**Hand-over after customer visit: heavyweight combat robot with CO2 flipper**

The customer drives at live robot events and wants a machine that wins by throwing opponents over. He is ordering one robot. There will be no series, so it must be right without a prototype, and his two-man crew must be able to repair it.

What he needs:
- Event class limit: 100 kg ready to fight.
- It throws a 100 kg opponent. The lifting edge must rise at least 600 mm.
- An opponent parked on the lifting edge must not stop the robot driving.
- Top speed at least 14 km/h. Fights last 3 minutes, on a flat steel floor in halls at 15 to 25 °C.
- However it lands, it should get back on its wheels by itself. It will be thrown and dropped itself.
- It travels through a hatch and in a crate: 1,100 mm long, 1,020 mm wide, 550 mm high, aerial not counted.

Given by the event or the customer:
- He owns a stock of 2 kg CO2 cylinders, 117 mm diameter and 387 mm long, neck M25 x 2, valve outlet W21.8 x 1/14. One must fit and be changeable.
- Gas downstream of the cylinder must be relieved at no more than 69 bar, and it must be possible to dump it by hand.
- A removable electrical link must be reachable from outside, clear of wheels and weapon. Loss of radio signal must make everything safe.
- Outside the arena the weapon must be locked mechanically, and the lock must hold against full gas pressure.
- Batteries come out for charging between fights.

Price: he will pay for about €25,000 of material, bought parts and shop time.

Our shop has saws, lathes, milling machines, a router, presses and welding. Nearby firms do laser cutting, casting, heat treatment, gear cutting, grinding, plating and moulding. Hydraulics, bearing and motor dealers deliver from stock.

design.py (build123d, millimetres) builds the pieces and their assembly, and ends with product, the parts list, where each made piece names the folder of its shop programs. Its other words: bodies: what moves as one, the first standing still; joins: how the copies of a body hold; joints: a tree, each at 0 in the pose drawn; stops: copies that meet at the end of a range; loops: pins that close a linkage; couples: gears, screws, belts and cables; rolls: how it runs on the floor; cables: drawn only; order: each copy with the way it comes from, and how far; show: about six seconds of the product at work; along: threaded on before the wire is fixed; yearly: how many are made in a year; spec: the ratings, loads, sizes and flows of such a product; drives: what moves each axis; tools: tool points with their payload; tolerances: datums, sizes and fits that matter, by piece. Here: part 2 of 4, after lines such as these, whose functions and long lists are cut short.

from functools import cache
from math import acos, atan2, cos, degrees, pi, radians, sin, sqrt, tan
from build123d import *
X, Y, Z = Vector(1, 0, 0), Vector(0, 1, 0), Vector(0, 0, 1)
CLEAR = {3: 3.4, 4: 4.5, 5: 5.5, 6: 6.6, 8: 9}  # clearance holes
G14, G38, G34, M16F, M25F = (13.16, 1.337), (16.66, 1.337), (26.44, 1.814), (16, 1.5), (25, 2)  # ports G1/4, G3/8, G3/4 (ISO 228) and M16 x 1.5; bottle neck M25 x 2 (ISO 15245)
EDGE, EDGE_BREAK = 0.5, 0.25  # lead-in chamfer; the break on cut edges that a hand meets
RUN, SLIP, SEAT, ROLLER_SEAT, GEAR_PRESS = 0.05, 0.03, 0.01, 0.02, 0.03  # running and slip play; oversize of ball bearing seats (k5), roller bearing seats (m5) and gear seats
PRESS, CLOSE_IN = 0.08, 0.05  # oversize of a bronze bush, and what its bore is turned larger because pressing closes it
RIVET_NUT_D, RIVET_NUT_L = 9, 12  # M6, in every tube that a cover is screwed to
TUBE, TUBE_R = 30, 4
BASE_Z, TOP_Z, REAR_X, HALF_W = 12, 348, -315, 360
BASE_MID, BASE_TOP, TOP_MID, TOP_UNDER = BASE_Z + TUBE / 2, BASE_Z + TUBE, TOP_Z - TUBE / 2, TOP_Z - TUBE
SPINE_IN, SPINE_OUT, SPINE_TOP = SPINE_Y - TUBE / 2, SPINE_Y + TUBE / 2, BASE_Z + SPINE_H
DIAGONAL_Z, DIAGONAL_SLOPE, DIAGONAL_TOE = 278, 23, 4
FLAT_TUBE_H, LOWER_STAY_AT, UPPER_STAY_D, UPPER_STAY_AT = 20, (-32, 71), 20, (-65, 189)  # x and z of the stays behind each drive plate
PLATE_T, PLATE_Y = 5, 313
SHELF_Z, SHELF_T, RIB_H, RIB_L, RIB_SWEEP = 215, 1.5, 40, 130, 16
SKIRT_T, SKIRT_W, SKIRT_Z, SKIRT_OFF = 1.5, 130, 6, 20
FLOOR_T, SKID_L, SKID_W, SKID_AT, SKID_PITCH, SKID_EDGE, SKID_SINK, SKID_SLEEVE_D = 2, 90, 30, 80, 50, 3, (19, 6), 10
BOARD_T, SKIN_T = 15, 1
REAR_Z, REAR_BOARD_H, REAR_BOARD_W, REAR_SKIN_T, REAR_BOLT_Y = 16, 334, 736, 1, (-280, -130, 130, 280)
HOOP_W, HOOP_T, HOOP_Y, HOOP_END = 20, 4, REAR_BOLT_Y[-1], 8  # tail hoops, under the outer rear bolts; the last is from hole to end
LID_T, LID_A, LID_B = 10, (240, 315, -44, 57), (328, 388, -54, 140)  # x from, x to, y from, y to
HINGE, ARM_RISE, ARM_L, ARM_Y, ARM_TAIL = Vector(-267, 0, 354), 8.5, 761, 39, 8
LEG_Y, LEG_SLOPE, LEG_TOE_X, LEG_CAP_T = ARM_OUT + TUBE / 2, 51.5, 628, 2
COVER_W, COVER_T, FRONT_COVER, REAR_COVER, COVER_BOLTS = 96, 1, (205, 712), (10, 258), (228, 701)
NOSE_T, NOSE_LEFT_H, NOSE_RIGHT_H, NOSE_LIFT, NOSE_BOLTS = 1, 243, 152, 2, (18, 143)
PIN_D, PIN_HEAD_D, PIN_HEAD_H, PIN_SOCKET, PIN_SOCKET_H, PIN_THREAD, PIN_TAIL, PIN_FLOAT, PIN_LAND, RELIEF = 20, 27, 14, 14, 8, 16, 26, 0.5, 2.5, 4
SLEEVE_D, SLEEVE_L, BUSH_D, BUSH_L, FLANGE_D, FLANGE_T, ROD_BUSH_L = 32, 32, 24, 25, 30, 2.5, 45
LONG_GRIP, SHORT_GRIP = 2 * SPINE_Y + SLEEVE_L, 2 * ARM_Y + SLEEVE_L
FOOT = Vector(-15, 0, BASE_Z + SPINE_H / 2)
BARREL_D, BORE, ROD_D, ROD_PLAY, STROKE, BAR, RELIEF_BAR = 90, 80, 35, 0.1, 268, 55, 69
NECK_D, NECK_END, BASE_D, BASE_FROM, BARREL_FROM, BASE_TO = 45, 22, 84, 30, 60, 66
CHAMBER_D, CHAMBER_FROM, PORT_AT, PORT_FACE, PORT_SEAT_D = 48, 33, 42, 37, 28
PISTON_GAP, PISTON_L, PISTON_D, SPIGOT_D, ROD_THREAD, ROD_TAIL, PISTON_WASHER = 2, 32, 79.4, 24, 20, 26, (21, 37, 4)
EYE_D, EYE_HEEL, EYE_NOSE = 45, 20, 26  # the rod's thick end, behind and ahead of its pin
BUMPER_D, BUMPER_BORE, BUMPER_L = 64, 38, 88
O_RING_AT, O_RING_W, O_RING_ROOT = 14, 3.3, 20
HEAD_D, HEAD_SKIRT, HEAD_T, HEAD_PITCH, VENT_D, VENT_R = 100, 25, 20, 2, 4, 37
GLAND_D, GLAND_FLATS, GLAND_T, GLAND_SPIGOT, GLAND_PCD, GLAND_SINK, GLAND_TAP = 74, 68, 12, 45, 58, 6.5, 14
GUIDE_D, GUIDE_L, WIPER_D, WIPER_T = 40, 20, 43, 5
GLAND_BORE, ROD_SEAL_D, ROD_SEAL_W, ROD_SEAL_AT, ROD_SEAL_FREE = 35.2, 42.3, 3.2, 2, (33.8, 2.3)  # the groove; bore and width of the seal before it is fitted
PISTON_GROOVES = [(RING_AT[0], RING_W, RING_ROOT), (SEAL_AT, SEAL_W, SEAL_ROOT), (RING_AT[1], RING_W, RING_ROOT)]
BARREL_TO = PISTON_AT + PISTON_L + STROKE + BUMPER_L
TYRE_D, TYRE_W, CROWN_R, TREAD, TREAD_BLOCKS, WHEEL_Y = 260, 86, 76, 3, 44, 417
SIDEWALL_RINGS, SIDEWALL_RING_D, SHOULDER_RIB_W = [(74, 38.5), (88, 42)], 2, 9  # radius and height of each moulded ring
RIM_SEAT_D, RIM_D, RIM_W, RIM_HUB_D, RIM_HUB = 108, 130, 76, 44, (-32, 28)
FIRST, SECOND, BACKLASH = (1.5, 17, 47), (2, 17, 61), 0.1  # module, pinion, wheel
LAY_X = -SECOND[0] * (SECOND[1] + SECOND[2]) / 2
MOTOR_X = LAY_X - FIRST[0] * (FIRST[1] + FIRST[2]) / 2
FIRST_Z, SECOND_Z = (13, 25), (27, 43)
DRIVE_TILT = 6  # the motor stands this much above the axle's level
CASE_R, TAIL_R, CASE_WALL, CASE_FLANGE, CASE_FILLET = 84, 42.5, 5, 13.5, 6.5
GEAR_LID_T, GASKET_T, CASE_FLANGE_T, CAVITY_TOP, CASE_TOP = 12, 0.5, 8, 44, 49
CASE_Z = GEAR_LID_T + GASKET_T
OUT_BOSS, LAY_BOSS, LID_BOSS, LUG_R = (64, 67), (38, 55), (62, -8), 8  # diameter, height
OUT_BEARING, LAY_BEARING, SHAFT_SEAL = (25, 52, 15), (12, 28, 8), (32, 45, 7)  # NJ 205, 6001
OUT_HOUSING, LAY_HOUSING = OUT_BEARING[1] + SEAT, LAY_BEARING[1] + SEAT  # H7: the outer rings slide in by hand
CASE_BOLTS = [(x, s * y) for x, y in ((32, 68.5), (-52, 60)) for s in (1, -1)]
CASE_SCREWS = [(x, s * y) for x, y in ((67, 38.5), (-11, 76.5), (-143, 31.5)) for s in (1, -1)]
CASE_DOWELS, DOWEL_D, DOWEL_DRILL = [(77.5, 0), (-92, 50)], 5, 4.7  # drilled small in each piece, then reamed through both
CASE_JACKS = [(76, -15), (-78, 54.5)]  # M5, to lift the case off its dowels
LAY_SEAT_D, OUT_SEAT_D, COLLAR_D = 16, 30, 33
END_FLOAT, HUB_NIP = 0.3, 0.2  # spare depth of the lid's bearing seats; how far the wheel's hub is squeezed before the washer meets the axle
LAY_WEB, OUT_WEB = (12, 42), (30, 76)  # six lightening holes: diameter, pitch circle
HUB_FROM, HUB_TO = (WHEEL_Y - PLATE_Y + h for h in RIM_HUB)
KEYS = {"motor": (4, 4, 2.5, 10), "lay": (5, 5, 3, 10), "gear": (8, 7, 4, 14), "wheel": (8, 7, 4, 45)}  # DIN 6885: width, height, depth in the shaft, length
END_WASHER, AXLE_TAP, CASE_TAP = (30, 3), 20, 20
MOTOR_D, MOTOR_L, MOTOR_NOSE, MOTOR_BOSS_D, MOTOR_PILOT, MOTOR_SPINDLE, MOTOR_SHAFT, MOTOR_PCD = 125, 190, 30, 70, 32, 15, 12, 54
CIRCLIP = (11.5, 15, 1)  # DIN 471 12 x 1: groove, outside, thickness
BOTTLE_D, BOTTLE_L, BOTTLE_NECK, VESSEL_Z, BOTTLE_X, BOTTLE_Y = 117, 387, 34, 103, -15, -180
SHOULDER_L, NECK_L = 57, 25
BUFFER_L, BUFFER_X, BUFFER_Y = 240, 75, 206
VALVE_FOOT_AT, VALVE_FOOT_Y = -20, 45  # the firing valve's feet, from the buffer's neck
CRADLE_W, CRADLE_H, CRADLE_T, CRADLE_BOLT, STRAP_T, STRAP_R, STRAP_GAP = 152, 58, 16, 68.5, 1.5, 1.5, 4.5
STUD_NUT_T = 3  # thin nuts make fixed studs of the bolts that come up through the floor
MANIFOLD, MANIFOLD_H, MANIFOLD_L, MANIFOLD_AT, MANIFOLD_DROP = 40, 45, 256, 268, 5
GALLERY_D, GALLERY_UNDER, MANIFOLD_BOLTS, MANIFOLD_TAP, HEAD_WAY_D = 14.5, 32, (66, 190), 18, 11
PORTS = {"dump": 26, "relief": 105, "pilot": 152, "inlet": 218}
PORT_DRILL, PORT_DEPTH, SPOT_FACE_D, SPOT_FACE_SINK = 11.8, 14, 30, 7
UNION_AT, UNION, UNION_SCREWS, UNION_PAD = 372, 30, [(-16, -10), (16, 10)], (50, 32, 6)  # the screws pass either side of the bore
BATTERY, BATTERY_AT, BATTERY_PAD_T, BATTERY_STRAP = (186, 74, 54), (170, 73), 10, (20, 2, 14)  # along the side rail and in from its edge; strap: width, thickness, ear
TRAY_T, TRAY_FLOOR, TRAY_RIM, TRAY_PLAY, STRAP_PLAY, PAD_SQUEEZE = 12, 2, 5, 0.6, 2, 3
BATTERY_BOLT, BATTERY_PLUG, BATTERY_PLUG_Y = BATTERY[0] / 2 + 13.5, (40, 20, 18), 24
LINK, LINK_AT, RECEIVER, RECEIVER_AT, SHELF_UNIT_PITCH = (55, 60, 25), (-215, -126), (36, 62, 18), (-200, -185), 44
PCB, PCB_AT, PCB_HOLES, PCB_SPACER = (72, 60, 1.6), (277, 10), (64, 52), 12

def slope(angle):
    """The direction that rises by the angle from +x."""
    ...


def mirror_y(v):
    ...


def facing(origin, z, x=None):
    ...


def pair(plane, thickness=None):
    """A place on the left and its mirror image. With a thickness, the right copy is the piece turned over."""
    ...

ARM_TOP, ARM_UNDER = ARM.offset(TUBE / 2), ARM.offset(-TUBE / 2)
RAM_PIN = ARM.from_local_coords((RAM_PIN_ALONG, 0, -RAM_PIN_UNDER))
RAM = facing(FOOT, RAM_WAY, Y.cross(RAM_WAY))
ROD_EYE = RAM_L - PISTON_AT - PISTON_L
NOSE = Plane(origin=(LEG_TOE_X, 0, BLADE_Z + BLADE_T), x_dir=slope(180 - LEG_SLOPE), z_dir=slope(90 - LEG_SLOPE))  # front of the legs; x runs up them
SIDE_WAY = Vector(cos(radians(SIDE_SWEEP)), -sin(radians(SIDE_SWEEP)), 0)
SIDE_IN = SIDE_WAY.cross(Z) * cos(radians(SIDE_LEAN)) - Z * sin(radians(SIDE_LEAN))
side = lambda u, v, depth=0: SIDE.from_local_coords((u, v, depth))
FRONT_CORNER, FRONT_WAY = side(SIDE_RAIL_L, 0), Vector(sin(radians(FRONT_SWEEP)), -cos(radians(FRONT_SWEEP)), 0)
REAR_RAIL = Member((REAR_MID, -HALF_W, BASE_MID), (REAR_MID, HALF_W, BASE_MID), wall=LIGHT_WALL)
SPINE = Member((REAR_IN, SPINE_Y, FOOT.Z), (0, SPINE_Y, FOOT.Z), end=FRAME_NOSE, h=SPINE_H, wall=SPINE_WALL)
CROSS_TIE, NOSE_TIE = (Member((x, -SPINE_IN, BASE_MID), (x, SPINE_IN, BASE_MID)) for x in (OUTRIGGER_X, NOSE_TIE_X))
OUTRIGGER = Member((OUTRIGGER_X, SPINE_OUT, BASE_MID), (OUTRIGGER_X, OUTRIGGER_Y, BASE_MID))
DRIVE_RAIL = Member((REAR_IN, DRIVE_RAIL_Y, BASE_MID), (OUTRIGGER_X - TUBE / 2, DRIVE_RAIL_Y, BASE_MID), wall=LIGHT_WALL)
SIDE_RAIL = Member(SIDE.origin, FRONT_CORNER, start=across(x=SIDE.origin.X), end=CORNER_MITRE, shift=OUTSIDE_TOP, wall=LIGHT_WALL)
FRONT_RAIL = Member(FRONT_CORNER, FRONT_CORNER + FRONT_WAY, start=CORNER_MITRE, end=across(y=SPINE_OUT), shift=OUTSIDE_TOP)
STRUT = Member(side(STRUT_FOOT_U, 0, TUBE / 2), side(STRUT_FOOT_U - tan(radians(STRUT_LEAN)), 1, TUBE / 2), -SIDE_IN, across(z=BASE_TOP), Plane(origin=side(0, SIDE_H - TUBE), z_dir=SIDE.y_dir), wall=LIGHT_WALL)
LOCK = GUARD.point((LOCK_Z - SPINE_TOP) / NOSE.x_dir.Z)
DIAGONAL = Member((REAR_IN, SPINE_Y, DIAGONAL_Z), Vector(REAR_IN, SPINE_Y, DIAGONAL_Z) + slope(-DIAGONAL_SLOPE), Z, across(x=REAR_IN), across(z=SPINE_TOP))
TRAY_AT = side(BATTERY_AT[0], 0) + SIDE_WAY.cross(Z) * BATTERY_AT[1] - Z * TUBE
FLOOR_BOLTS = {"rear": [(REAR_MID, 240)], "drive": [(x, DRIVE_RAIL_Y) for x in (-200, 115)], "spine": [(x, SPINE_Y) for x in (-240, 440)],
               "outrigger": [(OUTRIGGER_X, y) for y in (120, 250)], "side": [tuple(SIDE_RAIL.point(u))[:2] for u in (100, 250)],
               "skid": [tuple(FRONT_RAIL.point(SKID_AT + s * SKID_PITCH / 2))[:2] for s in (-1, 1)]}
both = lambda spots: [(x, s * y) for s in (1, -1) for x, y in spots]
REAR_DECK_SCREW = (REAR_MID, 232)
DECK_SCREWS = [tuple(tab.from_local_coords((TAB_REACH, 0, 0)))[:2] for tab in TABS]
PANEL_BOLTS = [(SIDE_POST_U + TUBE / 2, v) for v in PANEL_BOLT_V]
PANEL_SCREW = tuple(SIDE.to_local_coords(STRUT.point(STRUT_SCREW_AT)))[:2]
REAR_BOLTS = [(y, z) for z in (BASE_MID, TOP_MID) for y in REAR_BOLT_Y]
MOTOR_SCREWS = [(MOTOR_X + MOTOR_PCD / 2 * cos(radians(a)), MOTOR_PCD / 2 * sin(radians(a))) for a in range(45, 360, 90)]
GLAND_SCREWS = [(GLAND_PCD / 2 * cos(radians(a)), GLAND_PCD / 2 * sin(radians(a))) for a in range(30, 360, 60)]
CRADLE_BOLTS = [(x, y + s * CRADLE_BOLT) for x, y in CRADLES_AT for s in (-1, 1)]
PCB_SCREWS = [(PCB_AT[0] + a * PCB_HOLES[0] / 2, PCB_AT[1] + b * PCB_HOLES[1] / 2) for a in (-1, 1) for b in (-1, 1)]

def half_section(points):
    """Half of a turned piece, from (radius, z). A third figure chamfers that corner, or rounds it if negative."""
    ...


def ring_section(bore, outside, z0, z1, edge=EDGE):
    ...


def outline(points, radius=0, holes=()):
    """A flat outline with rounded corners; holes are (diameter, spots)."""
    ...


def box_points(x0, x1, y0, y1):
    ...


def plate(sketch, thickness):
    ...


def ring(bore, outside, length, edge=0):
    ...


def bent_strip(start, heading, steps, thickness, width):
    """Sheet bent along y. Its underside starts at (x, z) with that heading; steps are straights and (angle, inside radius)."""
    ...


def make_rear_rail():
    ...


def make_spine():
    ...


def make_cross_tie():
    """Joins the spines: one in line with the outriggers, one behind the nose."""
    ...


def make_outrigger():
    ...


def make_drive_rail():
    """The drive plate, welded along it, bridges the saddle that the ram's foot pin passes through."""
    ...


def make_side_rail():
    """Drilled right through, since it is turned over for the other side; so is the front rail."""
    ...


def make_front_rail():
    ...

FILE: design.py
# ================================================================ ram
def ram_base_blank():
    neck, spigot = NECK_D / 2, (BORE - RUN) / 2
    with BuildPart() as p:
        revolve(half_section([(0, -neck), (neck, -neck, -20), (neck, NECK_END), (BASE_D / 2, BASE_FROM), (BASE_D / 2, BARREL_FROM - 7), (BARREL_D / 2, BARREL_FROM - 3), (BARREL_D / 2, BARREL_FROM),
                              (spigot, BARREL_FROM), (spigot, BASE_TO, 1), (CHAMBER_D / 2, BASE_TO), (CHAMBER_D / 2, CHAMBER_FROM), (0, CHAMBER_FROM)]), Axis.Z)
    return p.part


def make_ram_base():
    """The foot hub is welded through its neck; the G3/8 firing port enters the chamber from behind."""
    with BuildPart() as p:
        add(ram_base_blank())
        Cylinder(SLEEVE_D / 2, BARREL_D, rotation=(90, 0, 0), mode=Mode.SUBTRACT)
        with Locations(facing((-PORT_FACE, 0, PORT_AT), -X)):
            Cylinder(PORT_SEAT_D / 2, BARREL_D / 2, align=(Align.CENTER, Align.CENTER, Align.MIN), mode=Mode.SUBTRACT)
            Cylinder(G38[0] / 2, PORT_FACE - 15, align=(Align.CENTER, Align.CENTER, Align.MAX), mode=Mode.SUBTRACT)
    return p.part


def make_barrel():
    """Honed tube 90 x 5; its front end is threaded M90 x 2, and has a long lead-in for the seal's lip."""
    length = BARREL_TO - BARREL_FROM
    with BuildPart() as p:
        revolve(half_section([(BORE / 2, 0), (BARREL_D / 2, 0, 1), (BARREL_D / 2, length, 1.5), (BORE / 2 + 1.2, length), (BORE / 2, length - 4.5)]), Axis.Z)
    return p.part


def ram_head_blank():
    r, relief = BARREL_D / 2, -RELIEF
    with BuildPart() as p:
        revolve(half_section([(r, -HEAD_SKIRT), (HEAD_D / 2, -HEAD_SKIRT, 1), (HEAD_D / 2, HEAD_T, 1.5), (GLAND_SPIGOT / 2, HEAD_T, EDGE), (GLAND_SPIGOT / 2, 0),
                              (r + 0.3, 0), (r + 0.3, relief), (r, relief)]), Axis.Z)
    return p.part


def make_ram_head():
    with BuildPart() as p:
        add(ram_head_blank())
        with Locations(*[(x, y, HEAD_T) for x, y in GLAND_SCREWS]):
            Hole(3, GLAND_TAP)
        with Locations((VENT_R, 0, HEAD_T), (-VENT_R, 0, HEAD_T)):  # vents of the front chamber
            Hole(VENT_D / 2, HEAD_T)
    return p.part


def gland_blank():
    """Bush, rod seal and wiper in line; the seal keeps the cushion's air off the wiper. The spigot is turned small by what the pressed bush may swell it."""
    spigot, stop, land = (GLAND_SPIGOT - PRESS) / 2, GUIDE_L - HEAD_T, GLAND_BORE / 2
    with BuildPart() as p:
        revolve(half_section([(GUIDE_D / 2, -HEAD_T, EDGE), (spigot, -HEAD_T, EDGE), (spigot, 0), (GLAND_D / 2, 0), (GLAND_D / 2, GLAND_T, EDGE), (WIPER_D / 2, GLAND_T, EDGE),
                              (WIPER_D / 2, GLAND_T - WIPER_T), (land, GLAND_T - WIPER_T), (land, stop), (GUIDE_D / 2, stop)]), Axis.Z)
        revolve(ring_section(ROD_D, ROD_SEAL_D, ROD_SEAL_AT, ROD_SEAL_AT + ROD_SEAL_W, 0), Axis.Z, mode=Mode.SUBTRACT)
    return p.part


def make_gland():
    with BuildPart() as p:
        add(gland_blank())
        Box(GLAND_FLATS, 2 * GLAND_D, 4 * HEAD_T, mode=Mode.INTERSECT)
        with Locations(*[(x, y, GLAND_T) for x, y in GLAND_SCREWS]):
            CounterBoreHole(CLEAR[6] / 2, 5.5, GLAND_SINK, GLAND_T)
    return p.part


def make_guide_bush():
    return ring(ROD_D + CLOSE_IN, GUIDE_D + PRESS, GUIDE_L, EDGE)


def make_piston():
    with BuildPart() as p:
        revolve(ring_section(SPIGOT_D, PISTON_D, 0, PISTON_L), Axis.Z)
        for z, width, root in PISTON_GROOVES:
            revolve(ring_section(root, BORE, z, z + width, 0), Axis.Z, mode=Mode.SUBTRACT)
    return p.part


def rod_blank():
    r, spigot, thread, tail = (ROD_D - ROD_PLAY) / 2, (SPIGOT_D - SLIP) / 2, ROD_THREAD / 2, -PISTON_L - ROD_TAIL
    with BuildPart() as p:
        revolve(half_section([(0, tail), (thread, tail, 2), (thread, -PISTON_L - 1), (thread - 2, -PISTON_L - 1), (thread - 2, RELIEF - PISTON_L), (spigot, RELIEF - PISTON_L, EDGE), (spigot, 0),
                              (r, 0, 1), (r, ROD_EYE - EYE_HEEL - EYE_D + ROD_D), (EYE_D / 2, ROD_EYE - EYE_HEEL), (EYE_D / 2, ROD_EYE + EYE_NOSE, -6), (0, ROD_EYE + EYE_NOSE)]), Axis.Z)
        revolve(ring_section(O_RING_ROOT, ROD_D, -O_RING_AT - O_RING_W / 2, -O_RING_AT + O_RING_W / 2, 0), Axis.Z, mode=Mode.SUBTRACT)
    return p.part


def make_rod():
    """Turned from the solid with its eye, which keeps 560 mm2 beside the bush."""
    with BuildPart() as p:
        add(rod_blank())
        with Locations((0, 0, ROD_EYE)):
            Cylinder(BUSH_D / 2, BORE, rotation=(90, 0, 0), mode=Mode.SUBTRACT)
    return p.part


def make_bumper():
    """Polyurethane, 90 Shore A. With the air that the small vents hold back, it stops a shot that misses."""
    return ring(BUMPER_BORE, BUMPER_D, BUMPER_L)


# ================================================================ gearbox
def case_outline(inset=0, lugs=False):
    """The teardrop round the axle and the motor, smaller by inset; with the four bolt lugs if asked."""
    big, small = CASE_R - inset, TAIL_R - inset
    lean = (CASE_R - TAIL_R) / MOTOR_X
    nx, ny = lean, sqrt(1 - lean * lean)
    with BuildSketch() as s:
        with BuildLine():
            ThreePointArc((big * nx, big * ny), (big, 0), (big * nx, -big * ny))
            ThreePointArc((MOTOR_X + small * nx, small * ny), (MOTOR_X - small, 0), (MOTOR_X + small * nx, -small * ny))
            for way in (1, -1):
                Line((big * nx, way * big * ny), (MOTOR_X + small * nx, way * small * ny))
        make_face()
        if lugs:
            with Locations(*CASE_BOLTS):
                Circle(LUG_R)
            fillet([v for v in s.vertices() if any(abs((Vector(v) - Vector(b)).length - LUG_R) < 0.01 for b in CASE_BOLTS) and s.sketch.faces()[0].outer_wire().distance_to(v) < 0.01
                    and case_outline(inset).wire().distance_to(v) < 0.01], CASE_FILLET)
    return s.sketch


def at_height(spots, z, way=Z):
    return [facing((x, y, z), way) for x, y in spots]


def rims(part, *circles):
    """The round edges of those (diameter, height)."""
    return [e for e in part.edges().filter_by(GeomType.CIRCLE) if any(abs(2 * e.radius - d) + abs(e.arc_center.Z - z) < 0.001 for d, z in circles)]


def make_gear_case():
    with BuildPart() as p:
        extrude(Plane.XY.offset(CASE_Z) * case_outline(), CASE_FLANGE_T)
        extrude(Plane.XY.offset(CASE_Z) * case_outline(CASE_FLANGE, lugs=True), CASE_TOP - CASE_Z)
        for x, (d, top) in ((0, OUT_BOSS), (LAY_X, LAY_BOSS)):
            with BuildSketch(Plane.XY.offset(CASE_TOP)):
                with Locations((x, 0)):
                    Circle(d / 2)
            extrude(amount=top - CASE_TOP)
        extrude(Plane.XY.offset(CASE_Z) * case_outline(CASE_FLANGE + CASE_WALL), CAVITY_TOP - CASE_Z, mode=Mode.SUBTRACT)
        with Locations(*at_height([(0, 0)], CAVITY_TOP, -Z)):  # NJ 205 seat and seal bore
            Hole(OUT_HOUSING / 2, OUT_BEARING[2])
            Hole(SHAFT_SEAL[1] / 2, OUT_BOSS[1] - CAVITY_TOP)
        with Locations(*at_height([(LAY_X, 0)], CAVITY_TOP, -Z)):  # 6001 seat, relieved behind the inner ring
            Hole(LAY_HOUSING / 2, LAY_BEARING[2])
            Hole(LAY_BEARING[1] / 2 - 3, LAY_BEARING[2] + 1)
        chamfer(rims(p.part, (OUT_HOUSING, CAVITY_TOP), (LAY_HOUSING, CAVITY_TOP), (SHAFT_SEAL[1], OUT_BOSS[1])), EDGE)
        for d, depth, spots in ((8, CASE_TAP, CASE_BOLTS), (CLEAR[5], CASE_FLANGE_T, CASE_SCREWS), (DOWEL_D, CASE_FLANGE_T, CASE_DOWELS), (5, CASE_FLANGE_T, CASE_JACKS)):
            with Locations(*at_height(spots, CASE_Z, -Z)):
                Hole(d / 2, depth)
    return p.part


def make_gear_lid():
    """Carries the motor and the inner bearings; its boss is the pilot in the drive plate."""
    with BuildPart() as p:
        extrude(case_outline(), GEAR_LID_T)
        Cylinder(LID_BOSS[0] / 2, -LID_BOSS[1], align=(Align.CENTER, Align.CENTER, Align.MAX))
        for x, housing, (_, outside, width) in ((0, OUT_HOUSING, OUT_BEARING), (LAY_X, LAY_HOUSING, LAY_BEARING)):
            with Locations((x, 0, GEAR_LID_T)):
                Hole(housing / 2, width + END_FLOAT)
                Hole(outside / 2 - 3, width + END_FLOAT + 1)
        chamfer(rims(p.part, (OUT_HOUSING, GEAR_LID_T), (LAY_HOUSING, GEAR_LID_T)), EDGE)
        for d, spots in ((MOTOR_PILOT, [(MOTOR_X, 0)]), (CLEAR[8], CASE_BOLTS), (5, CASE_SCREWS), (DOWEL_D, CASE_DOWELS)):
            with Locations(*at_height(spots, GEAR_LID_T)):
                Hole(d / 2, GEAR_LID_T)
        with Locations(*at_height(MOTOR_SCREWS, GEAR_LID_T)):
            CounterBoreHole(CLEAR[6] / 2, 5.5, GLAND_SINK, GEAR_LID_T)
    return p.part


def make_gasket():
    with BuildPart() as p:
        extrude(case_outline(), GASKET_T)
        extrude(case_outline(CASE_FLANGE + CASE_WALL), GASKET_T, mode=Mode.SUBTRACT)
        for d, spots in ((CLEAR[8], CASE_BOLTS), (CLEAR[5], CASE_SCREWS + CASE_DOWELS)):
            with Locations(*spots):
                Hole(d / 2)
    return p.part


def teeth(module, count):
    """An involute spur gear's outline, 20 degrees, with a tooth on +x."""
    pitch = module * count / 2
    base, tip, root = pitch * cos(radians(20)), pitch + module, pitch - 1.25 * module
    roll = lambda r: tan(acos(min(base / r, 1))) - acos(min(base / r, 1))
    half = lambda r: (pi * module / 2 - BACKLASH) / (2 * pitch) + roll(pitch) - roll(r)
    spot = lambda r, a: (r * cos(a), r * sin(a))
    foot = root + 0.3 * module
    flank = [foot + (tip - foot) * k / 5 for k in range(6)]
    step = 2 * pi / count
    with BuildLine() as tooth:
        for way in (-1, 1):
            Spline(*[spot(r, way * half(r)) for r in flank])
        ThreePointArc(spot(tip, -half(tip)), spot(tip, 0), spot(tip, half(tip)))
        ThreePointArc(spot(foot, half(foot)), spot(root, step / 2), spot(foot, step - half(foot)))
    return Sketch([Face(Wire([edge.rotate(Axis.Z, 360 * k / count) for k in range(count) for edge in tooth.edges()]))])


def keyway_top(bore, key):
    """From the axis to the roof of the hub's keyway."""
    _, height, depth, _ = KEYS[key]
    return bore / 2 + height - depth + 0.3


def keyed_gear(module, count, bore, key, width, web=None):
    with BuildPart() as p:
        extrude(teeth(module, count), width)
        with BuildSketch():
            Circle(bore / 2)
            Rectangle(keyway_top(bore, key), KEYS[key][0] + SLIP, align=(Align.MIN, Align.CENTER))
            if web:
                with PolarLocations(web[1] / 2, 6, 30):
                    Circle(web[0] / 2)
        extrude(amount=width, mode=Mode.SUBTRACT)
    return p.part


def key_slot(key, shaft_d, middle):
    """The outline of a keyseat on the +x side of a shaft, on the seat's floor."""
    width, _, depth, length = KEYS[key]
    with BuildSketch(Plane(origin=(shaft_d / 2 - depth, 0, middle), x_dir=Z, z_dir=X)) as s:
        SlotOverall(length, width)
    return s.sketch


FIRST_MID, SECOND_MID, HUB_MID = sum(FIRST_Z) / 2, sum(SECOND_Z) / 2, (HUB_FROM + HUB_TO) / 2


def make_motor_pinion():
    return keyed_gear(FIRST[0], FIRST[1], MOTOR_SHAFT, "motor", FIRST_Z[1] - FIRST_Z[0])


def make_lay_gear():
    return keyed_gear(FIRST[0], FIRST[2], LAY_SEAT_D, "lay", FIRST_Z[1] - FIRST_Z[0], LAY_WEB)


def make_output_gear():
    return keyed_gear(SECOND[0], SECOND[2], OUT_SEAT_D, "gear", SECOND_Z[1] - SECOND_Z[0], OUT_WEB)


def layshaft_blank(middle_d):
    journal, seat, z0, z1 = (LAY_BEARING[0] + SEAT) / 2, (LAY_SEAT_D + GEAR_PRESS) / 2, GEAR_LID_T - LAY_BEARING[2], CAVITY_TOP + LAY_BEARING[2]
    with BuildPart() as p:
        revolve(half_section([(0, z0), (journal, z0, EDGE), (journal, GEAR_LID_T), (seat, GEAR_LID_T), (seat, FIRST_Z[1]), (middle_d / 2, FIRST_Z[1]), (middle_d / 2, SECOND_Z[1]),
                              (seat, SECOND_Z[1]), (seat, CAVITY_TOP), (journal, CAVITY_TOP), (journal, z1, EDGE), (0, z1)]), Axis.Z)
    return p.part


def make_layshaft():
    """The second stage's pinion is cut on the shaft."""
    with BuildPart() as p:
        add(layshaft_blank(LAY_SEAT_D + 4))
        extrude(Plane.XY.offset(FIRST_Z[1]) * teeth(SECOND[0], SECOND[1]), SECOND_Z[1] - FIRST_Z[1])
        extrude(key_slot("lay", LAY_SEAT_D, FIRST_MID), LAY_SEAT_D, mode=Mode.SUBTRACT)
    return p.part


def axle_blank():
    journal, seat, stub, z0, z1 = (OUT_BEARING[0] + ROLLER_SEAT) / 2, (OUT_SEAT_D + GEAR_PRESS) / 2, (OUT_BEARING[0] - SLIP) / 2, GEAR_LID_T - OUT_BEARING[2], CAVITY_TOP + OUT_BEARING[2]
    with BuildPart() as p:
        revolve(half_section([(0, z0), (journal, z0, EDGE), (journal, GEAR_LID_T), (COLLAR_D / 2, GEAR_LID_T), (COLLAR_D / 2, SECOND_Z[0]), (seat, SECOND_Z[0]), (seat, CAVITY_TOP, EDGE),
                              (journal, CAVITY_TOP), (journal, z1), (stub, z1), (stub, HUB_TO - HUB_NIP, 1), (0, HUB_TO - HUB_NIP)]), Axis.Z)
    return p.part


def make_axle():
    with BuildPart() as p:
        add(axle_blank())
        extrude(key_slot("gear", OUT_SEAT_D, SECOND_MID), OUT_SEAT_D, mode=Mode.SUBTRACT)
        extrude(key_slot("wheel", OUT_BEARING[0], HUB_MID), OUT_SEAT_D, mode=Mode.SUBTRACT)
        with Locations((0, 0, HUB_TO - HUB_NIP)):
            Hole(4, AXLE_TAP)
    return p.part


def make_wheel_spacer():
    """The shaft seal runs on it."""
    return ring(OUT_BEARING[0], SHAFT_SEAL[0], HUB_FROM - CAVITY_TOP - OUT_BEARING[2], EDGE)


def make_end_washer():
    return ring(CLEAR[8], *END_WASHER)


# ================================================================ mounts, manifold and board
def make_cradle():
    """The notch in its foot sits on the bottle rail."""
    with BuildPart() as p:
        with BuildSketch():
            Rectangle(CRADLE_W, CRADLE_H, align=(Align.CENTER, Align.MIN))
            RectangleRounded(TUBE + 2, 2 * FLAT_TUBE_H, TUBE_R + 1, mode=Mode.SUBTRACT)
            with Locations((0, VESSEL_Z - BASE_Z)):
                Circle(BOTTLE_D / 2, mode=Mode.SUBTRACT)
        extrude(amount=CRADLE_T / 2, both=True)
        with Locations(*[facing((s * CRADLE_BOLT, CRADLE_H, 0), Y) for s in (-1, 1)]):
            Hole(CLEAR[6] / 2)
    return p.part


STRAP_EAR, STRAP_LEG = CRADLE_W / 2 - BOTTLE_D / 2 - STRAP_T - STRAP_R, VESSEL_Z - BASE_Z - CRADLE_H - STRAP_GAP - STRAP_T - STRAP_R
STRAP_STEPS = [STRAP_EAR, (90, STRAP_R), STRAP_LEG, (-180, BOTTLE_D / 2), STRAP_LEG, (90, STRAP_R), STRAP_EAR]
BATTERY_BEND = BATTERY_STRAP[1]
BATTERY_TOP = TRAY_FLOOR + BATTERY[2]
BATTERY_EAR_Z, BATTERY_GAP = TRAY_T + STUD_NUT_T, BATTERY[0] + 2 * STRAP_PLAY
BATTERY_LEG = BATTERY_TOP + BATTERY_PAD_T - PAD_SQUEEZE - BATTERY_EAR_Z - BATTERY_STRAP[1] - 2 * BATTERY_BEND
BATTERY_STEPS = [BATTERY_STRAP[2], (90, BATTERY_BEND), BATTERY_LEG, (-90, BATTERY_BEND), BATTERY_GAP - 2 * BATTERY_BEND, (-90, BATTERY_BEND), BATTERY_LEG, (90, BATTERY_BEND), BATTERY_STRAP[2]]
BATTERY_SPAN = BATTERY_GAP / 2 + BATTERY_STRAP[1] + BATTERY_BEND + BATTERY_STRAP[2]
VESSEL_STRIP = ((-CRADLE_W / 2, 0), 0, STRAP_STEPS, STRAP_T, CRADLE_T)
BATTERY_STRIP = ((-BATTERY_SPAN, 0), 0, BATTERY_STEPS, BATTERY_STRAP[1], BATTERY_STRAP[0])


def make_vessel_strap():
    """Its ears stand clear of the studs' thin nuts, so that the lock nuts draw it tight on the vessel."""
    with BuildPart() as p:
        add(bent_strip(*VESSEL_STRIP))
        with Locations((CRADLE_BOLT, 0), (-CRADLE_BOLT, 0)):
            Hole(CLEAR[6] / 2)
    return p.part


def make_battery_strap():
    with BuildPart() as p:
        add(bent_strip(*BATTERY_STRIP))
        with Locations((BATTERY_BOLT, 0), (-BATTERY_BOLT, 0)):
            Hole(CLEAR[6] / 2)
    return p.part


def make_battery_pad():
    """Firm foam; its squeeze takes up a pack that is 1 mm higher or lower."""
    return plate(outline(box_points(8 - BATTERY[0] / 2, BATTERY[0] / 2 - 8, -BATTERY_STRAP[0] / 2, BATTERY_STRAP[0] / 2), 2), BATTERY_PAD_T)


def make_battery_tray():
    x, y, ear = BATTERY[0] / 2 + TRAY_RIM, BATTERY[1] / 2 + TRAY_RIM, BATTERY_STRAP[0] / 2
    end = [(x, -y), (x, -ear), (BATTERY_SPAN, -ear), (BATTERY_SPAN, ear), (x, ear), (x, y)]
    with BuildPart() as p:
        extrude(outline(end + [(-a, -b) for a, b in end], 5, [(CLEAR[6], [(BATTERY_BOLT, 0), (-BATTERY_BOLT, 0)])]), TRAY_T)
        with BuildSketch(Plane.XY.offset(TRAY_FLOOR)):
            RectangleRounded(BATTERY[0] + 2 * TRAY_PLAY, BATTERY[1] + 2 * TRAY_PLAY, 5)
        extrude(amount=TRAY_T, mode=Mode.SUBTRACT)
    return p.part


MANIFOLD_SEATS = [(x, -MANIFOLD / 2, MANIFOLD_DROP - TUBE / 2) for x in MANIFOLD_BOLTS]
PORT_WAY = slope(90 + DIAGONAL_SLOPE)  # upright, once the manifold lies on the diagonal
PORT_SEATS = {name: facing(X * x - PORT_WAY * SPOT_FACE_SINK, PORT_WAY, Y.cross(PORT_WAY)) for name, x in PORTS.items()}
PORT_REACH = GALLERY_UNDER / PORT_WAY.Z - SPOT_FACE_SINK


def make_manifold():
    """One gallery along the bar, four slanted G1/4 ports in its top (z = 0), and M16 x 1.5 at both ends."""
    with BuildPart() as p:
        Box(MANIFOLD_L, MANIFOLD, MANIFOLD_H, align=(Align.MIN, Align.CENTER, Align.MAX))
        with Locations(facing((0, 0, -GALLERY_UNDER), -X), facing((MANIFOLD_L, 0, -GALLERY_UNDER), X)):
            Hole(GALLERY_D / 2, MANIFOLD_L / 2)
            Hole(M16F[0] / 2, PORT_DEPTH)
        with Locations(*PORT_SEATS.values()):
            Cylinder(SPOT_FACE_D / 2, MANIFOLD_H, align=(Align.CENTER, Align.CENTER, Align.MIN), mode=Mode.SUBTRACT)
            Hole(PORT_DRILL / 2, PORT_REACH)
            Hole(G14[0] / 2, PORT_DEPTH)
        with Locations(*[facing(seat, -Y) for seat in MANIFOLD_SEATS]):
            Hole(3, MANIFOLD_TAP)
    return p.part


def make_weapon_board():
    """Makes 5 V for the receiver, reads the weapon channel with a failsafe, and switches the pilot solenoid."""
    return plate(outline(box_points(-PCB[0] / 2, PCB[0] / 2, -PCB[1] / 2, PCB[1] / 2), 0, [(3.2, [(x - PCB_AT[0], y - PCB_AT[1]) for x, y in PCB_SCREWS])]), PCB[2])


# ================================================================ bought parts
UP, DOWN = (Align.CENTER, Align.CENTER, Align.MIN), (Align.CENTER, Align.CENTER, Align.MAX)
HEADS = {"ISO4762": {5: (8.5, 5), 6: (10, 6)}, "ISO7380": {3: (5.7, 1.65), 4: (7.6, 2.2), 5: (9.5, 2.75), 6: (10.5, 3.3), 8: (14, 4.4)}, "ISO7045": {6: (12, 4.6)}, "ISO4017": {6: (10, 4), 8: (13, 5.3)}}
NUTS = {"ISO7040 M6": (6, 10, 5.2, 7), "ISO7040 M16": (16, 24, 14.8, 19.6), "ISO4032 M20": (20, 30, 18, 18), "ISO4035 M6": (6, 10, 3, 3)}  # thread, flats, hexagon, height


def hexagon(flats, z=0, plane=Plane.XY):
    with BuildSketch(plane.offset(z)) as s:
        RegularPolygon(flats / 2, 6, major_radius=False)
    return s.sketch


def stepped(*steps, bore=0):
    """A round or hexagonal body along z, from (size, z from, z to); a negative size is a hexagon across flats."""
    with BuildPart() as p:
        for size, z0, z1 in steps:
            if size < 0:
                extrude(hexagon(-size, z0), z1 - z0)
            else:
                with Locations((0, 0, z0)):
                    Cylinder(size / 2, z1 - z0, align=UP)
        if bore:
            Hole(bore / 2)
    return p.part


@cache
def screw(name):
    standard, size = name.split()
    d, length = map(int, size[1:].split("x"))
    head, high = HEADS[standard][d]
    with BuildPart() as p:
        add(stepped((d, -length, 0), (-head if standard == "ISO4017" else head, 0, high)))
        if standard in ("ISO7380", "ISO7045"):
            fillet(p.edges().group_by(Axis.Z)[-1], 0.7 * high)
        if standard == "ISO7045":
            with Locations((0, 0, high)):
                for turn in (0, 90):
                    Box(d, 1.2, high, rotation=(0, 0, turn), mode=Mode.SUBTRACT)
        elif standard != "ISO4017":
            extrude(hexagon(d - 1 if standard == "ISO4762" else 0.62 * d, high), -0.55 * high, mode=Mode.SUBTRACT)
    return p.part


@cache
def nut(name):
    d, flats, body, high = NUTS[name]
    return stepped((-flats, 0, body), (0.92 * flats, 0, high), bore=d)

def make_tyre():
    """3.00-4, foam filled, with five rows of chevron blocks; the outer rows run on over the shoulders as ribs."""
    r, seat, half, bead = TYRE_D / 2, RIM_SEAT_D / 2, TYRE_W / 2, RIM_W / 2 - 4
    crown = lambda z: (r - CROWN_R + sqrt(CROWN_R ** 2 - z * z), z)
    floor = [(crown(z)[0] - TREAD, z) for z in (-40, -21, -7, 7, 21, 40)]
    with BuildPart() as carcass:
        with BuildSketch(Plane.XZ):
            with BuildLine():
                Polyline((RIM_D / 2, -bead), (seat, -bead), (seat, bead), (RIM_D / 2, bead))
                ThreePointArc((RIM_D / 2, -bead), (95, -half), floor[0])
                ThreePointArc((RIM_D / 2, bead), (95, half), floor[-1])
                Polyline(floor)
            make_face()
            with Locations(*both(SIDEWALL_RINGS)):
                Circle(SIDEWALL_RING_D / 2)
        revolve(axis=Axis.Z)
    blocks = []
    for way in (1, -1):
        with BuildPart() as rib:
            with BuildSketch(Plane.XZ):
                add(outline([(x, way * z) for x, z in ((98, 40), (100, half), (111, half), (118.5, 38.5), (112, 37))]))
            extrude(amount=SHOULDER_RIB_W / 2, both=True)
        blocks += [rib.part.rotate(Axis.Z, 360 * k / TREAD_BLOCKS) for k in range(TREAD_BLOCKS)]
    for row, (z0, z1) in enumerate(((-39, -22.5), (-20, -8), (-5.5, 5.5), (8, 20), (22.5, 39))):
        (r0, _), (r1, _), mid = crown(z0), crown(z1), (z0 + z1) / 2
        reach, point, centre = pi * min(r0, r1) / TREAD_BLOCKS - 1.4, 4, mid + (r1 * r1 - r0 * r0) / (2 * (z1 - z0))
        with BuildPart() as block:
            with BuildSketch(Plane.YZ.offset(min(r0, r1) - 3 * TREAD)):
                Polygon((-reach, z0), (reach, z0), (reach + point, mid), (reach, z1), (-reach, z1), (point - reach, mid), align=None)
            extrude(amount=half)
            with Locations((0, 0, centre)):
                Sphere(sqrt(r0 * r0 + (z0 - centre) ** 2), rotation=(0, 0, 180), mode=Mode.INTERSECT)
        blocks += [block.part.rotate(Axis.Z, 360 * (k + row % 2 / 2) / TREAD_BLOCKS) for k in range(TREAD_BLOCKS)]
    return carcass.part + blocks


def make_rim():
    """A dished 4 inch rim with four ribs and a keyed 25 mm hub."""
    seat, lip, half, hub, bore = RIM_SEAT_D / 2, RIM_D / 2, RIM_W / 2, RIM_HUB_D / 2, OUT_BEARING[0] / 2
    with BuildPart() as p:
        revolve(half_section([(bore, RIM_HUB[0]), (hub, RIM_HUB[0]), (hub, 0), (seat - 4, 0), (seat - 4, -half, -3), (lip, -half, -2), (lip, 4 - half), (seat, 4 - half), (seat, half - 4), (lip, half - 4),
                              (lip, half, -2), (seat + 3, half), (seat + 2, half - 2), (seat - 4, half - 2, -4), (seat - 6, 8, -3), (hub, 8), (hub, RIM_HUB[1], -2), (bore, RIM_HUB[1])]), Axis.Z)
        for turn in range(30, 360, 90):
            with BuildSketch(Plane.XZ.rotated((0, 0, turn))):
                Polygon((hub - 2, 6), (seat - 4, 6), (seat - 4, 14), (hub - 2, RIM_HUB[1] - 3), align=None)
            extrude(amount=1.5, both=True)
        Box(keyway_top(2 * bore, "wheel"), KEYS["wheel"][0], RIM_W, align=(Align.MIN, Align.CENTER, Align.CENTER), mode=Mode.SUBTRACT)
    return p.part


MOTOR_STUDS = [(s * 25, 0) for s in (-1, 1)]


def make_motor_can():
    """Steel can with its magnets, brush end and two terminal studs."""
    r, end = MOTOR_D / 2, -MOTOR_L
    with BuildPart() as p:
        revolve(half_section([(r - 2.5, -MOTOR_NOSE), (r, -MOTOR_NOSE), (r, end, -10), (0, end), (0, end + 4), (MOTOR_SPINDLE / 2 + RUN, end + 4), (MOTOR_SPINDLE / 2 + RUN, end + 14), (r - 2.5, end + 14),
                              (r - 2.5, -135), (44, -135), (44, -60), (r - 2.5, -60)]), Axis.Z)
        with Locations(*[(x, y, end) for x, y in MOTOR_STUDS]):
            Cylinder(4, 8, align=DOWN)
    return p.part


def make_motor_shield():
    recess, bore = -MOTOR_NOSE - 14, MOTOR_SPINDLE / 2 + RUN
    with BuildPart() as p:
        revolve(half_section([(bore, 3), ((MOTOR_PILOT - SLIP) / 2, 3, EDGE), ((MOTOR_PILOT - SLIP) / 2, 0), (MOTOR_BOSS_D / 2, 0), (MOTOR_BOSS_D / 2, recess), (MOTOR_D / 2 - 4, recess),
                              (MOTOR_D / 2 - 4, -MOTOR_NOSE), (MOTOR_D / 2 - 2.5, -MOTOR_NOSE), (MOTOR_D / 2 - 2.5, recess - 6), (bore, recess - 6)]), Axis.Z)
        with Locations(*[(x - MOTOR_X, y, 0) for x, y in MOTOR_SCREWS]):
            Cylinder(3, 16, align=DOWN, mode=Mode.SUBTRACT)
    return p.part


def make_motor_rotor():
    """Shaft, windings, slotted armature and commutator. The pinion sits between the shaft's shoulder and a circlip."""
    groove_end = FIRST_Z[1] + CIRCLIP[2] + 0.1
    with BuildPart() as p:
        add(stepped((MOTOR_SPINDLE, 5 - MOTOR_L, FIRST_Z[0]), (MOTOR_SHAFT - SEAT, FIRST_Z[0], FIRST_Z[1]), (CIRCLIP[0], FIRST_Z[1], groove_end), (MOTOR_SHAFT - SEAT, groove_end, groove_end + 2),
                    (66, -145, -52), (86, -135, -60), (36, -172, -145)))
        with BuildSketch(Plane.XY.offset(-60)):
            with PolarLocations(41, 12):
                Rectangle(8, 3)
        extrude(amount=-75, mode=Mode.SUBTRACT)
        extrude(key_slot("motor", MOTOR_SHAFT, FIRST_MID), MOTOR_SHAFT, mode=Mode.SUBTRACT)
    return p.part


def parallel_key(key, shaft_d, middle):
    with BuildPart() as p:
        extrude(key_slot(key, shaft_d, middle), KEYS[key][1])
    return p.part


def vessel(length, necks):
    """A seamless 117 mm cylinder along z, with a tapped neck at its far end, or at both."""
    r, neck, wall = BOTTLE_D / 2, BOTTLE_NECK / 2 + 2 * (necks - 1), 6 if necks == 1 else 5
    dome, bore = (length - NECK_L, M25F[0] / 2) if necks == 1 else (length - 8, G34[0] / 2)
    rise, foot = (SHOULDER_L, 0) if necks == 1 else (32, 8)
    with BuildPart() as p:
        revolve(half_section([(0, foot), (r, foot, -20 if necks == 1 else -rise), (r, dome - rise), (0, dome - rise)]), Axis.Z)
        with BuildSketch(Plane.XZ):
            with Locations((0, dome - rise)):
                Ellipse(r, rise)
                Rectangle(r, rise, align=(Align.MIN, Align.MIN), mode=Mode.INTERSECT)
        revolve(axis=Axis.Z)
        Cylinder(neck, length, align=UP)
        revolve(half_section([(0, foot + 20), (r - wall, foot + 20, -25), (r - wall, dome - 22, -40 if necks == 1 else -25), (0, dome - 22)]), Axis.Z, mode=Mode.SUBTRACT)
        with Locations((0, 0, 40 * (necks == 1))):
            Cylinder(bore, length, align=UP, mode=Mode.SUBTRACT)
    return p.part


VALVE_OUTLET_AT, VALVE_OUTLET_H, HANDWHEEL_AT, HOSE_D, HOSE_BORE, HOSE_SOCKET = 32, 30, 88, 16, 8, 12


def make_bottle_valve():
    """Right-angle brass valve with a burst disc; its W21.8 x 1/14 outlet points along +x."""
    with BuildPart() as p:
        add(stepped((M25F[0], -18, 0), (-28, 0, 18), (26, 18, 50), (34, 50, 70), (-27, 70, 80), (10, 80, HANDWHEEL_AT), (-8, HANDWHEEL_AT, HANDWHEEL_AT + 12), (-12, HANDWHEEL_AT + 12, HANDWHEEL_AT + 17)))
        with Locations(facing((0, 0, VALVE_OUTLET_AT), X)):
            Cylinder(21.8 / 2, VALVE_OUTLET_H, align=UP)
            Cylinder(7, 22, align=DOWN)
    return p.part


def make_handwheel():
    with BuildPart() as p:
        revolve(half_section([(0, 0), (22, 0, -4), (22, 16, -4), (12, 16), (10, 12), (0, 12)]), Axis.Z)
        extrude(hexagon(8), 12, mode=Mode.SUBTRACT)
        with Locations((0, 0, 8)):
            with PolarLocations(21, 6):
                Sphere(9.5, rotation=(0, -90, 0))
    return p.part


def make_neck_clamp():
    with BuildPart() as p:
        add(ring(BOTTLE_NECK, BOTTLE_NECK + 1.4, 12))
        with Locations((BOTTLE_NECK / 2 + 4.8, 0, 6)):
            Cylinder(4.5, 22, rotation=(90, 0, 0))
    return p.part


def make_hose_nut():
    with BuildPart() as p:
        add(stepped((-30, -14, 2), (29, 2, 6), (HOSE_BORE, 6, 24)))
        Cylinder(21.8 / 2, 14, align=DOWN, mode=Mode.SUBTRACT)
    return p.part


def make_hose_ferrule():
    return stepped((19, 6, 26), bore=HOSE_D)


RISER = [(0, 0, 26), (-19, 7, 105), (-42, 28, 178)]  # the rising hose, from the valve's outlet
RISER_WAY = Vector(-0.1, 0.2, 1).normalized()


def make_riser_hose():
    with BuildPart() as p:
        with BuildLine():
            Line((0, 0, 6), RISER[0])
            Spline(*RISER, tangents=(Z, RISER_WAY))
            Line(RISER[-1], Vector(RISER[-1]) + RISER_WAY * HOSE_SOCKET)
        with BuildSketch(Plane.XY.offset(6)):
            Circle(HOSE_D / 2)
            Circle(HOSE_BORE / 2, mode=Mode.SUBTRACT)
        sweep()
    return p.part


def make_riser_elbow():
    """Wrapped in black tape; its outlet points along +x."""
    with BuildPart() as p:
        Box(28, 26, 36, align=UP)
        fillet(p.edges(), 5)
        with Locations(facing((0, 0, 22), X)):
            Cylinder(9, 26, align=UP)
        Cylinder(HOSE_D / 2, HOSE_SOCKET, align=UP, mode=Mode.SUBTRACT)
    return p.part


INLET_ELBOW = (44, 28)


def elbow(high, reach):
    """A G1/4 hose elbow; its outlet points along +x."""
    with BuildPart() as p:
        add(stepped((G14[0], -11, 0), (-21, 0, 8), (18, 8, high)))
        with Locations((0, 0, high)):
            Sphere(9.5)
        with Locations(facing((0, 0, high), X)):
            Cylinder(8, reach, align=UP)
    return p.part


RAM_ELBOW = facing((0, 0, 22), slope(45))
RAM_ELBOW_L = 36


def make_ram_adaptor():
    """A swept 45 degree hose end, which lets the hose roll with the rocking ram."""
    with BuildPart() as p:
        add(stepped((G38[0], -12, 0), (-22, 0, 10), (14, 10, RAM_ELBOW.position.Z)))
        with Locations(RAM_ELBOW):
            Sphere(7.5)
            add(stepped((14, 0, 12), (22, 12, RAM_ELBOW_L)))
    return p.part


def make_hose_union():
    """Lies along x on the strut (z = 0); one hose end is straight, the other an elbow away from the strut. It has no valve, so that no gas is cut off from the manifold's relief and dump."""
    with BuildPart() as p:
        Box(46, UNION, UNION, align=UP)
        extrude(hexagon(24, -38, Plane(origin=(0, 0, UNION / 2), x_dir=Y, z_dir=X)), 82)
        with Locations(facing((-38, 0, UNION / 2), -X), facing((33, 0, UNION / 2), Z)):
            Cylinder(8, 26, align=UP)
        with Locations(*UNION_SCREWS):
            Hole(CLEAR[5] / 2)
    return p.part


def make_dump_knob():
    with BuildPart() as p:
        revolve(half_section([(0, 8), (4, 8), (4, 0), (8, 0), (8, 4), (20, 6, -2), (20, 14, -5), (0, 16)]), Axis.Z)
    return p.part


COIL, PILOT_OUTLET = (88, 130), 70


def make_pilot_valve():
    with BuildPart() as p:
        add(stepped((G14[0], -11, 0), (-24, 0, COIL[0]), (14, *COIL), (20, COIL[1], COIL[1] + 8)))
        with Locations(facing((0, 0, PILOT_OUTLET), Y)):
            Cylinder(5, 24, align=UP)
    return p.part


FIRING_VALVE_L, FIRING_OUTLET = 84, (-44, 66)  # along the body, above its axis


def make_firing_valve():
    """Screws into the buffer; outlet and pilot port on top (+x), exhaust silencer and two feet underneath."""
    with BuildPart() as p:
        add(stepped((G34[0], 0, 16), (-41, -10, 0), (72, -FIRING_VALVE_L, -10)))
        for z, d, way, reach in ((FIRING_OUTLET[0], 28, X, FIRING_OUTLET[1]), (-74, 10, X, 50), (FIRING_OUTLET[0], 26, -X, 72)):
            with Locations(facing((0, 0, z), way)):
                Cylinder(d / 2, reach, align=UP)
        with BuildSketch(Plane(origin=(SPINE_TOP - VESSEL_Z, 0, VALVE_FOOT_AT), x_dir=Y, z_dir=X)):
            SlotCenterToCenter(2 * VALVE_FOOT_Y, 16)
            with Locations((VALVE_FOOT_Y, 0), (-VALVE_FOOT_Y, 0)):
                Circle(CLEAR[5] / 2, mode=Mode.SUBTRACT)
        extrude(amount=LID_T)
    return p.part


def boxed_unit(size, pitch, studs, fan=0):
    """A cased electrical unit: two M4 holes underneath (along y), terminal studs and perhaps a fan on top."""
    with BuildPart() as p:
        Box(*size, align=UP)
        fillet(p.edges().filter_by(Axis.Z), 3)
        with Locations((0, pitch / 2), (0, -pitch / 2)):
            Cylinder(2, 10, align=UP, mode=Mode.SUBTRACT)
        for x, y in studs:
            with Locations((x, y, size[2])):
                Cylinder(4, STUD_H, align=UP)
        if fan:
            with Locations((0, 0, size[2])):
                Box(fan, fan, 14, align=UP)
            with BuildSketch(Plane.XY.offset(size[2] + 14)):
                Circle(fan / 2 - 2)
                Circle(fan / 5, mode=Mode.SUBTRACT)
                with PolarLocations(fan / 3, 7):
                    Rectangle(fan / 2, 2, rotation=25, mode=Mode.SUBTRACT)
            extrude(amount=-10, mode=Mode.SUBTRACT)
    return p.part


STUD_H = 6
CONTROLLER, CONTROLLER_STUDS = (62, 84, 26), [(x, y) for x in (-20, 20) for y in (-32, 32)]
FUSE_BLOCK, FUSE_STUDS = (64, 96, 26), [(x, y) for x in (-22, 0, 22) for y in (-36, -13, 13, 36)]
BATTERY_SOCKET, LINK_MOUTH, LINK_PLUG_L, LINK_LEADS = (30, 12, 10), (48, 12, 18), 62, (-13, 13)


def make_battery():
    """Twenty C cells in three rows, with a socket in the top."""
    with BuildPart() as p:
        Box(*BATTERY, align=UP)
        fillet(p.edges().filter_by(Axis.Z), 5)
        with Locations((0, BATTERY_PLUG_Y, BATTERY[2])):
            Box(*BATTERY_SOCKET, align=DOWN, mode=Mode.SUBTRACT)
    return p.part


def make_battery_plug():
    with BuildPart() as p:
        Box(*BATTERY_PLUG, align=UP)
        fillet(p.edges().filter_by(Axis.Z), 2)
        Box(*BATTERY_SOCKET, align=DOWN)
    return p.part


def make_link_socket():
    """Lies on the shelf with its mouth (+y) to the rear."""
    with BuildPart() as p:
        add(boxed_unit(LINK, SHELF_UNIT_PITCH, []))
        with Locations((0, LINK[1] / 2, LINK[2] - 2)):
            Box(LINK_MOUTH[0], LINK_MOUTH[2], LINK_MOUTH[1], align=(Align.CENTER, Align.MAX, Align.MAX), mode=Mode.SUBTRACT)
    return p.part


def make_link_plug():
    """The removable link; the loop that it is pulled by ends just inside the rear skin."""
    with BuildPart() as p:
        with Locations((0, LINK[1] / 2, LINK[2] - 2)):
            Box(LINK_MOUTH[0], LINK_MOUTH[2], LINK_MOUTH[1], align=(Align.CENTER, Align.MAX, Align.MAX))
        with Locations((0, LINK[1] / 2, 1)):
            Box(LINK[0], LINK_PLUG_L, LINK[2] - 1, align=(Align.CENTER, Align.MIN, Align.MIN))
        with Locations((0, LINK[1] / 2 + LINK_PLUG_L, LINK[2] / 2)):
            Torus(18, 4.5)
    return p.part


LOCK_GRIP, LOCK_DRAW = 40, 60


def make_lock_pin():  # its two balls are left off
    with BuildPart() as p:
        add(stepped((PIN_D - RUN, -LOCK_GRIP - 10, 0), (26, 0, 6), (18, 6, 28), (26, 28, 36), (10, 36, 41)))
        chamfer(p.edges().group_by(Axis.Z)[0], 2)
    return p.part


def spacer(d, flats, length):
    with BuildPart() as p:
        extrude(hexagon(flats), length)
        Hole(d / 2)
    return p.part


# ================================================================ places
def spot(place, *point):
    """A point of a placed piece, in the robot."""
    return (place * Location(Vector(*point))).position


def bolted(spots, way, grip):
    """Places of bolts whose heads bear at the spots and look along way, and of their nuts."""
    return [facing(s, way) for s in spots], [facing(Vector(s) - way * grip, -way) for s in spots]


each = lambda places, inner: [place * at for place in places for at in inner]
FLOOR_Z = BASE_Z - FLOOR_T
DRIVE_WAY = slope(-DRIVE_TILT)
GEARBOXES = [facing((0, s * PLATE_Y, TYRE_D / 2), Y * s, DRIVE_WAY) for s in (1, -1)]
in_gearbox = lambda x, z: each(GEARBOXES, [Location((x, 0, z))])
in_ram = lambda station: RAM * Location((0, 0, station))
PIVOTS = [(HINGE, LONG_GRIP), (FOOT, LONG_GRIP), (RAM_PIN, SHORT_GRIP)]
panel_places = lambda spots, out: [facing(v, d) for x, y in spots for v, d in ((side(x, y, -out), -SIDE_IN), (mirror_y(side(x, y, -out)), -mirror_y(SIDE_IN)))]
NOSE_CAP = Plane(origin=SPINE.point(SPINE.length), x_dir=NOSE.x_dir, z_dir=NOSE.z_dir)
SKIRT = Plane(origin=FRONT_CORNER + FRONT_WAY * (SKIRT_OFF + SKIRT_W / 2) + Z * (SKIRT_Z - BASE_TOP), x_dir=Z.cross(FRONT_WAY), z_dir=Z)
SKID = Plane(origin=FRONT_RAIL.point(SKID_AT, 0, -BASE_MID), x_dir=FRONT_WAY, z_dir=Z)
BOTTLE, BUFFER = facing((BOTTLE_X, BOTTLE_Y, VESSEL_Z), X, Z), facing((BUFFER_X, BUFFER_Y, VESSEL_Z), X, Z)
BOTTLE_VALVE = BOTTLE * Location((0, 0, BOTTLE_L))
OUTLET = Location(spot(BOTTLE_VALVE, VALVE_OUTLET_H, 0, VALVE_OUTLET_AT))
RISER_ELBOW = facing(spot(OUTLET, *RISER[-1]), RISER_WAY, Vector(-1.3, 1, -0.33))
MANIFOLD_PLACE = DIAGONAL.plane.location * Location((MANIFOLD_AT, (TUBE + MANIFOLD) / 2, TUBE / 2 - MANIFOLD_DROP))
in_port = lambda name, z=0: MANIFOLD_PLACE * PORT_SEATS[name] * Location((0, 0, z))
INLET, GALLERY_END = in_port("inlet") * Rotation(0, 0, -90), MANIFOLD_PLACE * facing((MANIFOLD_L, 0, -GALLERY_UNDER), X)
UNION_PLACE = pair(STRUT.plane)[1] * facing((UNION_AT, 0, -TUBE / 2 - UNION_PAD[2]), -Z, X)
RAM_PORT = RAM * facing((-PORT_FACE, 0, PORT_AT), -X, Z)
SHELF_TOP, STRAP_Z = SHELF_Z + SHELF_T, BASE_Z + CRADLE_H + STRAP_GAP
in_trays = lambda z, y=0: each([facing(TRAY_AT, Z, -SIDE_WAY), facing(mirror_y(TRAY_AT), Z, mirror_y(SIDE_WAY))], [Location((0, y, z))])  # +y is inboard on both sides
LINK_PLACE, RECEIVER_PLACE = [Location((x, y, SHELF_TOP), (0, 0, 90)) for x, y in (LINK_AT, RECEIVER_AT)]
on_legs = lambda along, z: [NOSE.location * Location((along, y, z)) for y in (-LEG_Y, LEG_Y)]
at_lock = lambda out: facing((LOCK.X, LEG_Y + TUBE / 2 + out, LOCK.Z), Y, NOSE.x_dir)
PCB_Z = BASE_Z + PCB_SPACER
RAIL_BOLTS = both([spot for row in ("rear", "drive", "spine", "outrigger", "side") for spot in FLOOR_BOLTS[row]])
DECK_HOLES = both([*DECK_SCREWS, REAR_DECK_SCREW])
cradle_bolts, cradle_nuts = bolted([(x, y, FLOOR_Z) for x, y in CRADLE_BOLTS], -Z, STRAP_Z + STRAP_T - FLOOR_Z)
WASHER_T = 1.6
under_skids = lambda z: at_height(both(FLOOR_BOLTS["skid"]), z, -Z)
cover_seats = [ARM_TOP.location * Location((x, y, COVER_T * layers)) for x, layers in zip(COVER_BOLTS, (2, 1)) for y in (ARM_Y, -ARM_Y)]
on_nose = lambda z: each([NOSE.location], at_height(both([(x, LEG_Y) for x in NOSE_BOLTS]), z))
on_rear = lambda x: [facing((x, y, z), -X) for y, z in REAR_BOLTS]
rear_seats = [facing((REAR_X - BOARD_T - REAR_SKIN_T - HOOP_T * (abs(y) == HOOP_Y), y, z), -X) for y, z in REAR_BOLTS]  # the outer bolts bear on the hoops
side_of = lambda y: 1 if y > 0 else 2
under = lambda row, tube: [(tube if tube[-1].isdigit() else f"{tube}-{side_of(y)}", facing((x, y, BASE_Z), -Z)) for x, y in both(FLOOR_BOLTS[row])]
RIVET_NUTS = {  # the piece that each is set in, and its place
    "Floor nut": [nut for row, tube in (("rear", "Rear rail-1"), ("drive", "Drive rail"), ("spine", "Spine"), ("outrigger", "Outrigger"), ("side", "Side rail"), ("skid", "Front rail"))
                  for nut in under(row, tube)],
    "Rear nut": list(zip(["Rear rail-1"] * len(REAR_BOLT_Y) + ["Rear top rail-1"] * len(REAR_BOLT_Y), on_rear(REAR_X))),
    "Deck nut": list(zip([host for k in (1, 2) for host in (f"Deck tab-{k}", f"Deck tab-{k + 2}", f"Deck tab-{k + 4}", "Rear top rail-1")], at_height(DECK_HOLES, TOP_Z))),
    "Panel nut": list(zip(["Side post-1", "Side post-2"] * 2 + ["Left strut-1", "Right strut-1"], panel_places([*PANEL_BOLTS, PANEL_SCREW], 0))),
    "Cover nut": list(zip(["Arm tube-1", "Arm tube-2"] * 2, each([ARM_TOP.location], at_height([(x, y) for x in COVER_BOLTS for y in (ARM_Y, -ARM_Y)], 0)))),
    "Nose nut": [(f"Leg-{side_of(place.position.Y)}", place) for place in on_nose(0)]}

# Screws that go into tapped holes or rivet nuts, the piston's nut and the ram's head are set with medium threadlocker.
SCREWS = {"Floor bolt": "ISO7380 M6x12", "Skid bolt": "ISO7380 M6x20", "Cradle bolt": "ISO4017 M6x80", "Tray bolt": "ISO7380 M6x30", "Rear bolt": "ISO4017 M6x30",
          "Deck screw": "ISO7045 M6x30", "Panel bolt": "ISO4017 M6x16", "Panel screw": "ISO7045 M6x12", "Cover bolt": "ISO4017 M6x16", "Nose bolt": "ISO4017 M6x12",
          "Manifold bolt": "ISO4762 M6x16", "Gland screw": "ISO4762 M6x16", "Motor screw": "ISO4762 M6x16", "Case screw": "ISO4762 M5x20", "Gearbox bolt": "ISO4017 M8x35", "Wheel screw": "ISO7380 M8x20",
          "Union screw": "ISO4762 M5x35", "Unit screw": "ISO7380 M4x8", "Shelf screw": "ISO7380 M4x8", "Post screw": "ISO7380 M5x10", "Top screw": "ISO7380 M5x20", "Spacer screw": "ISO7380 M3x6", "Board screw": "ISO7380 M3x6"}

if __name__ == "__main__":
    copies = lambda piece, places: [place * piece for place in places]
    bolts = lambda name, places: copies(screw(SCREWS[name]), places)
    lock_nuts = lambda places: copies(nut("ISO7040 M6"), places)
    rivet_nuts = lambda name: copies(stepped((RIVET_NUT_D, -RIVET_NUT_L, 0), bore=6), [place for _, place in RIVET_NUTS[name]])  # without bulb and thin flush head
    washer = ring(6.4, 12, WASHER_T)
    assembly = Compound(children=[
        REAR_RAIL.plane.location * make_rear_rail(),  # Rear rail-1
        *copies(make_spine(), SPINE.places()),  # Spine
        *copies(make_cross_tie(), [CROSS_TIE.plane.location, NOSE_TIE.plane.location]),  # Cross tie
        *copies(make_outrigger(), OUTRIGGER.places()),  # Outrigger
        *copies(make_drive_rail(), DRIVE_RAIL.places()),  # Drive rail
        *copies(make_side_rail(), SIDE_RAIL.places()),  # Side rail
        *copies(make_front_rail(), FRONT_RAIL.places()),  # Front rail
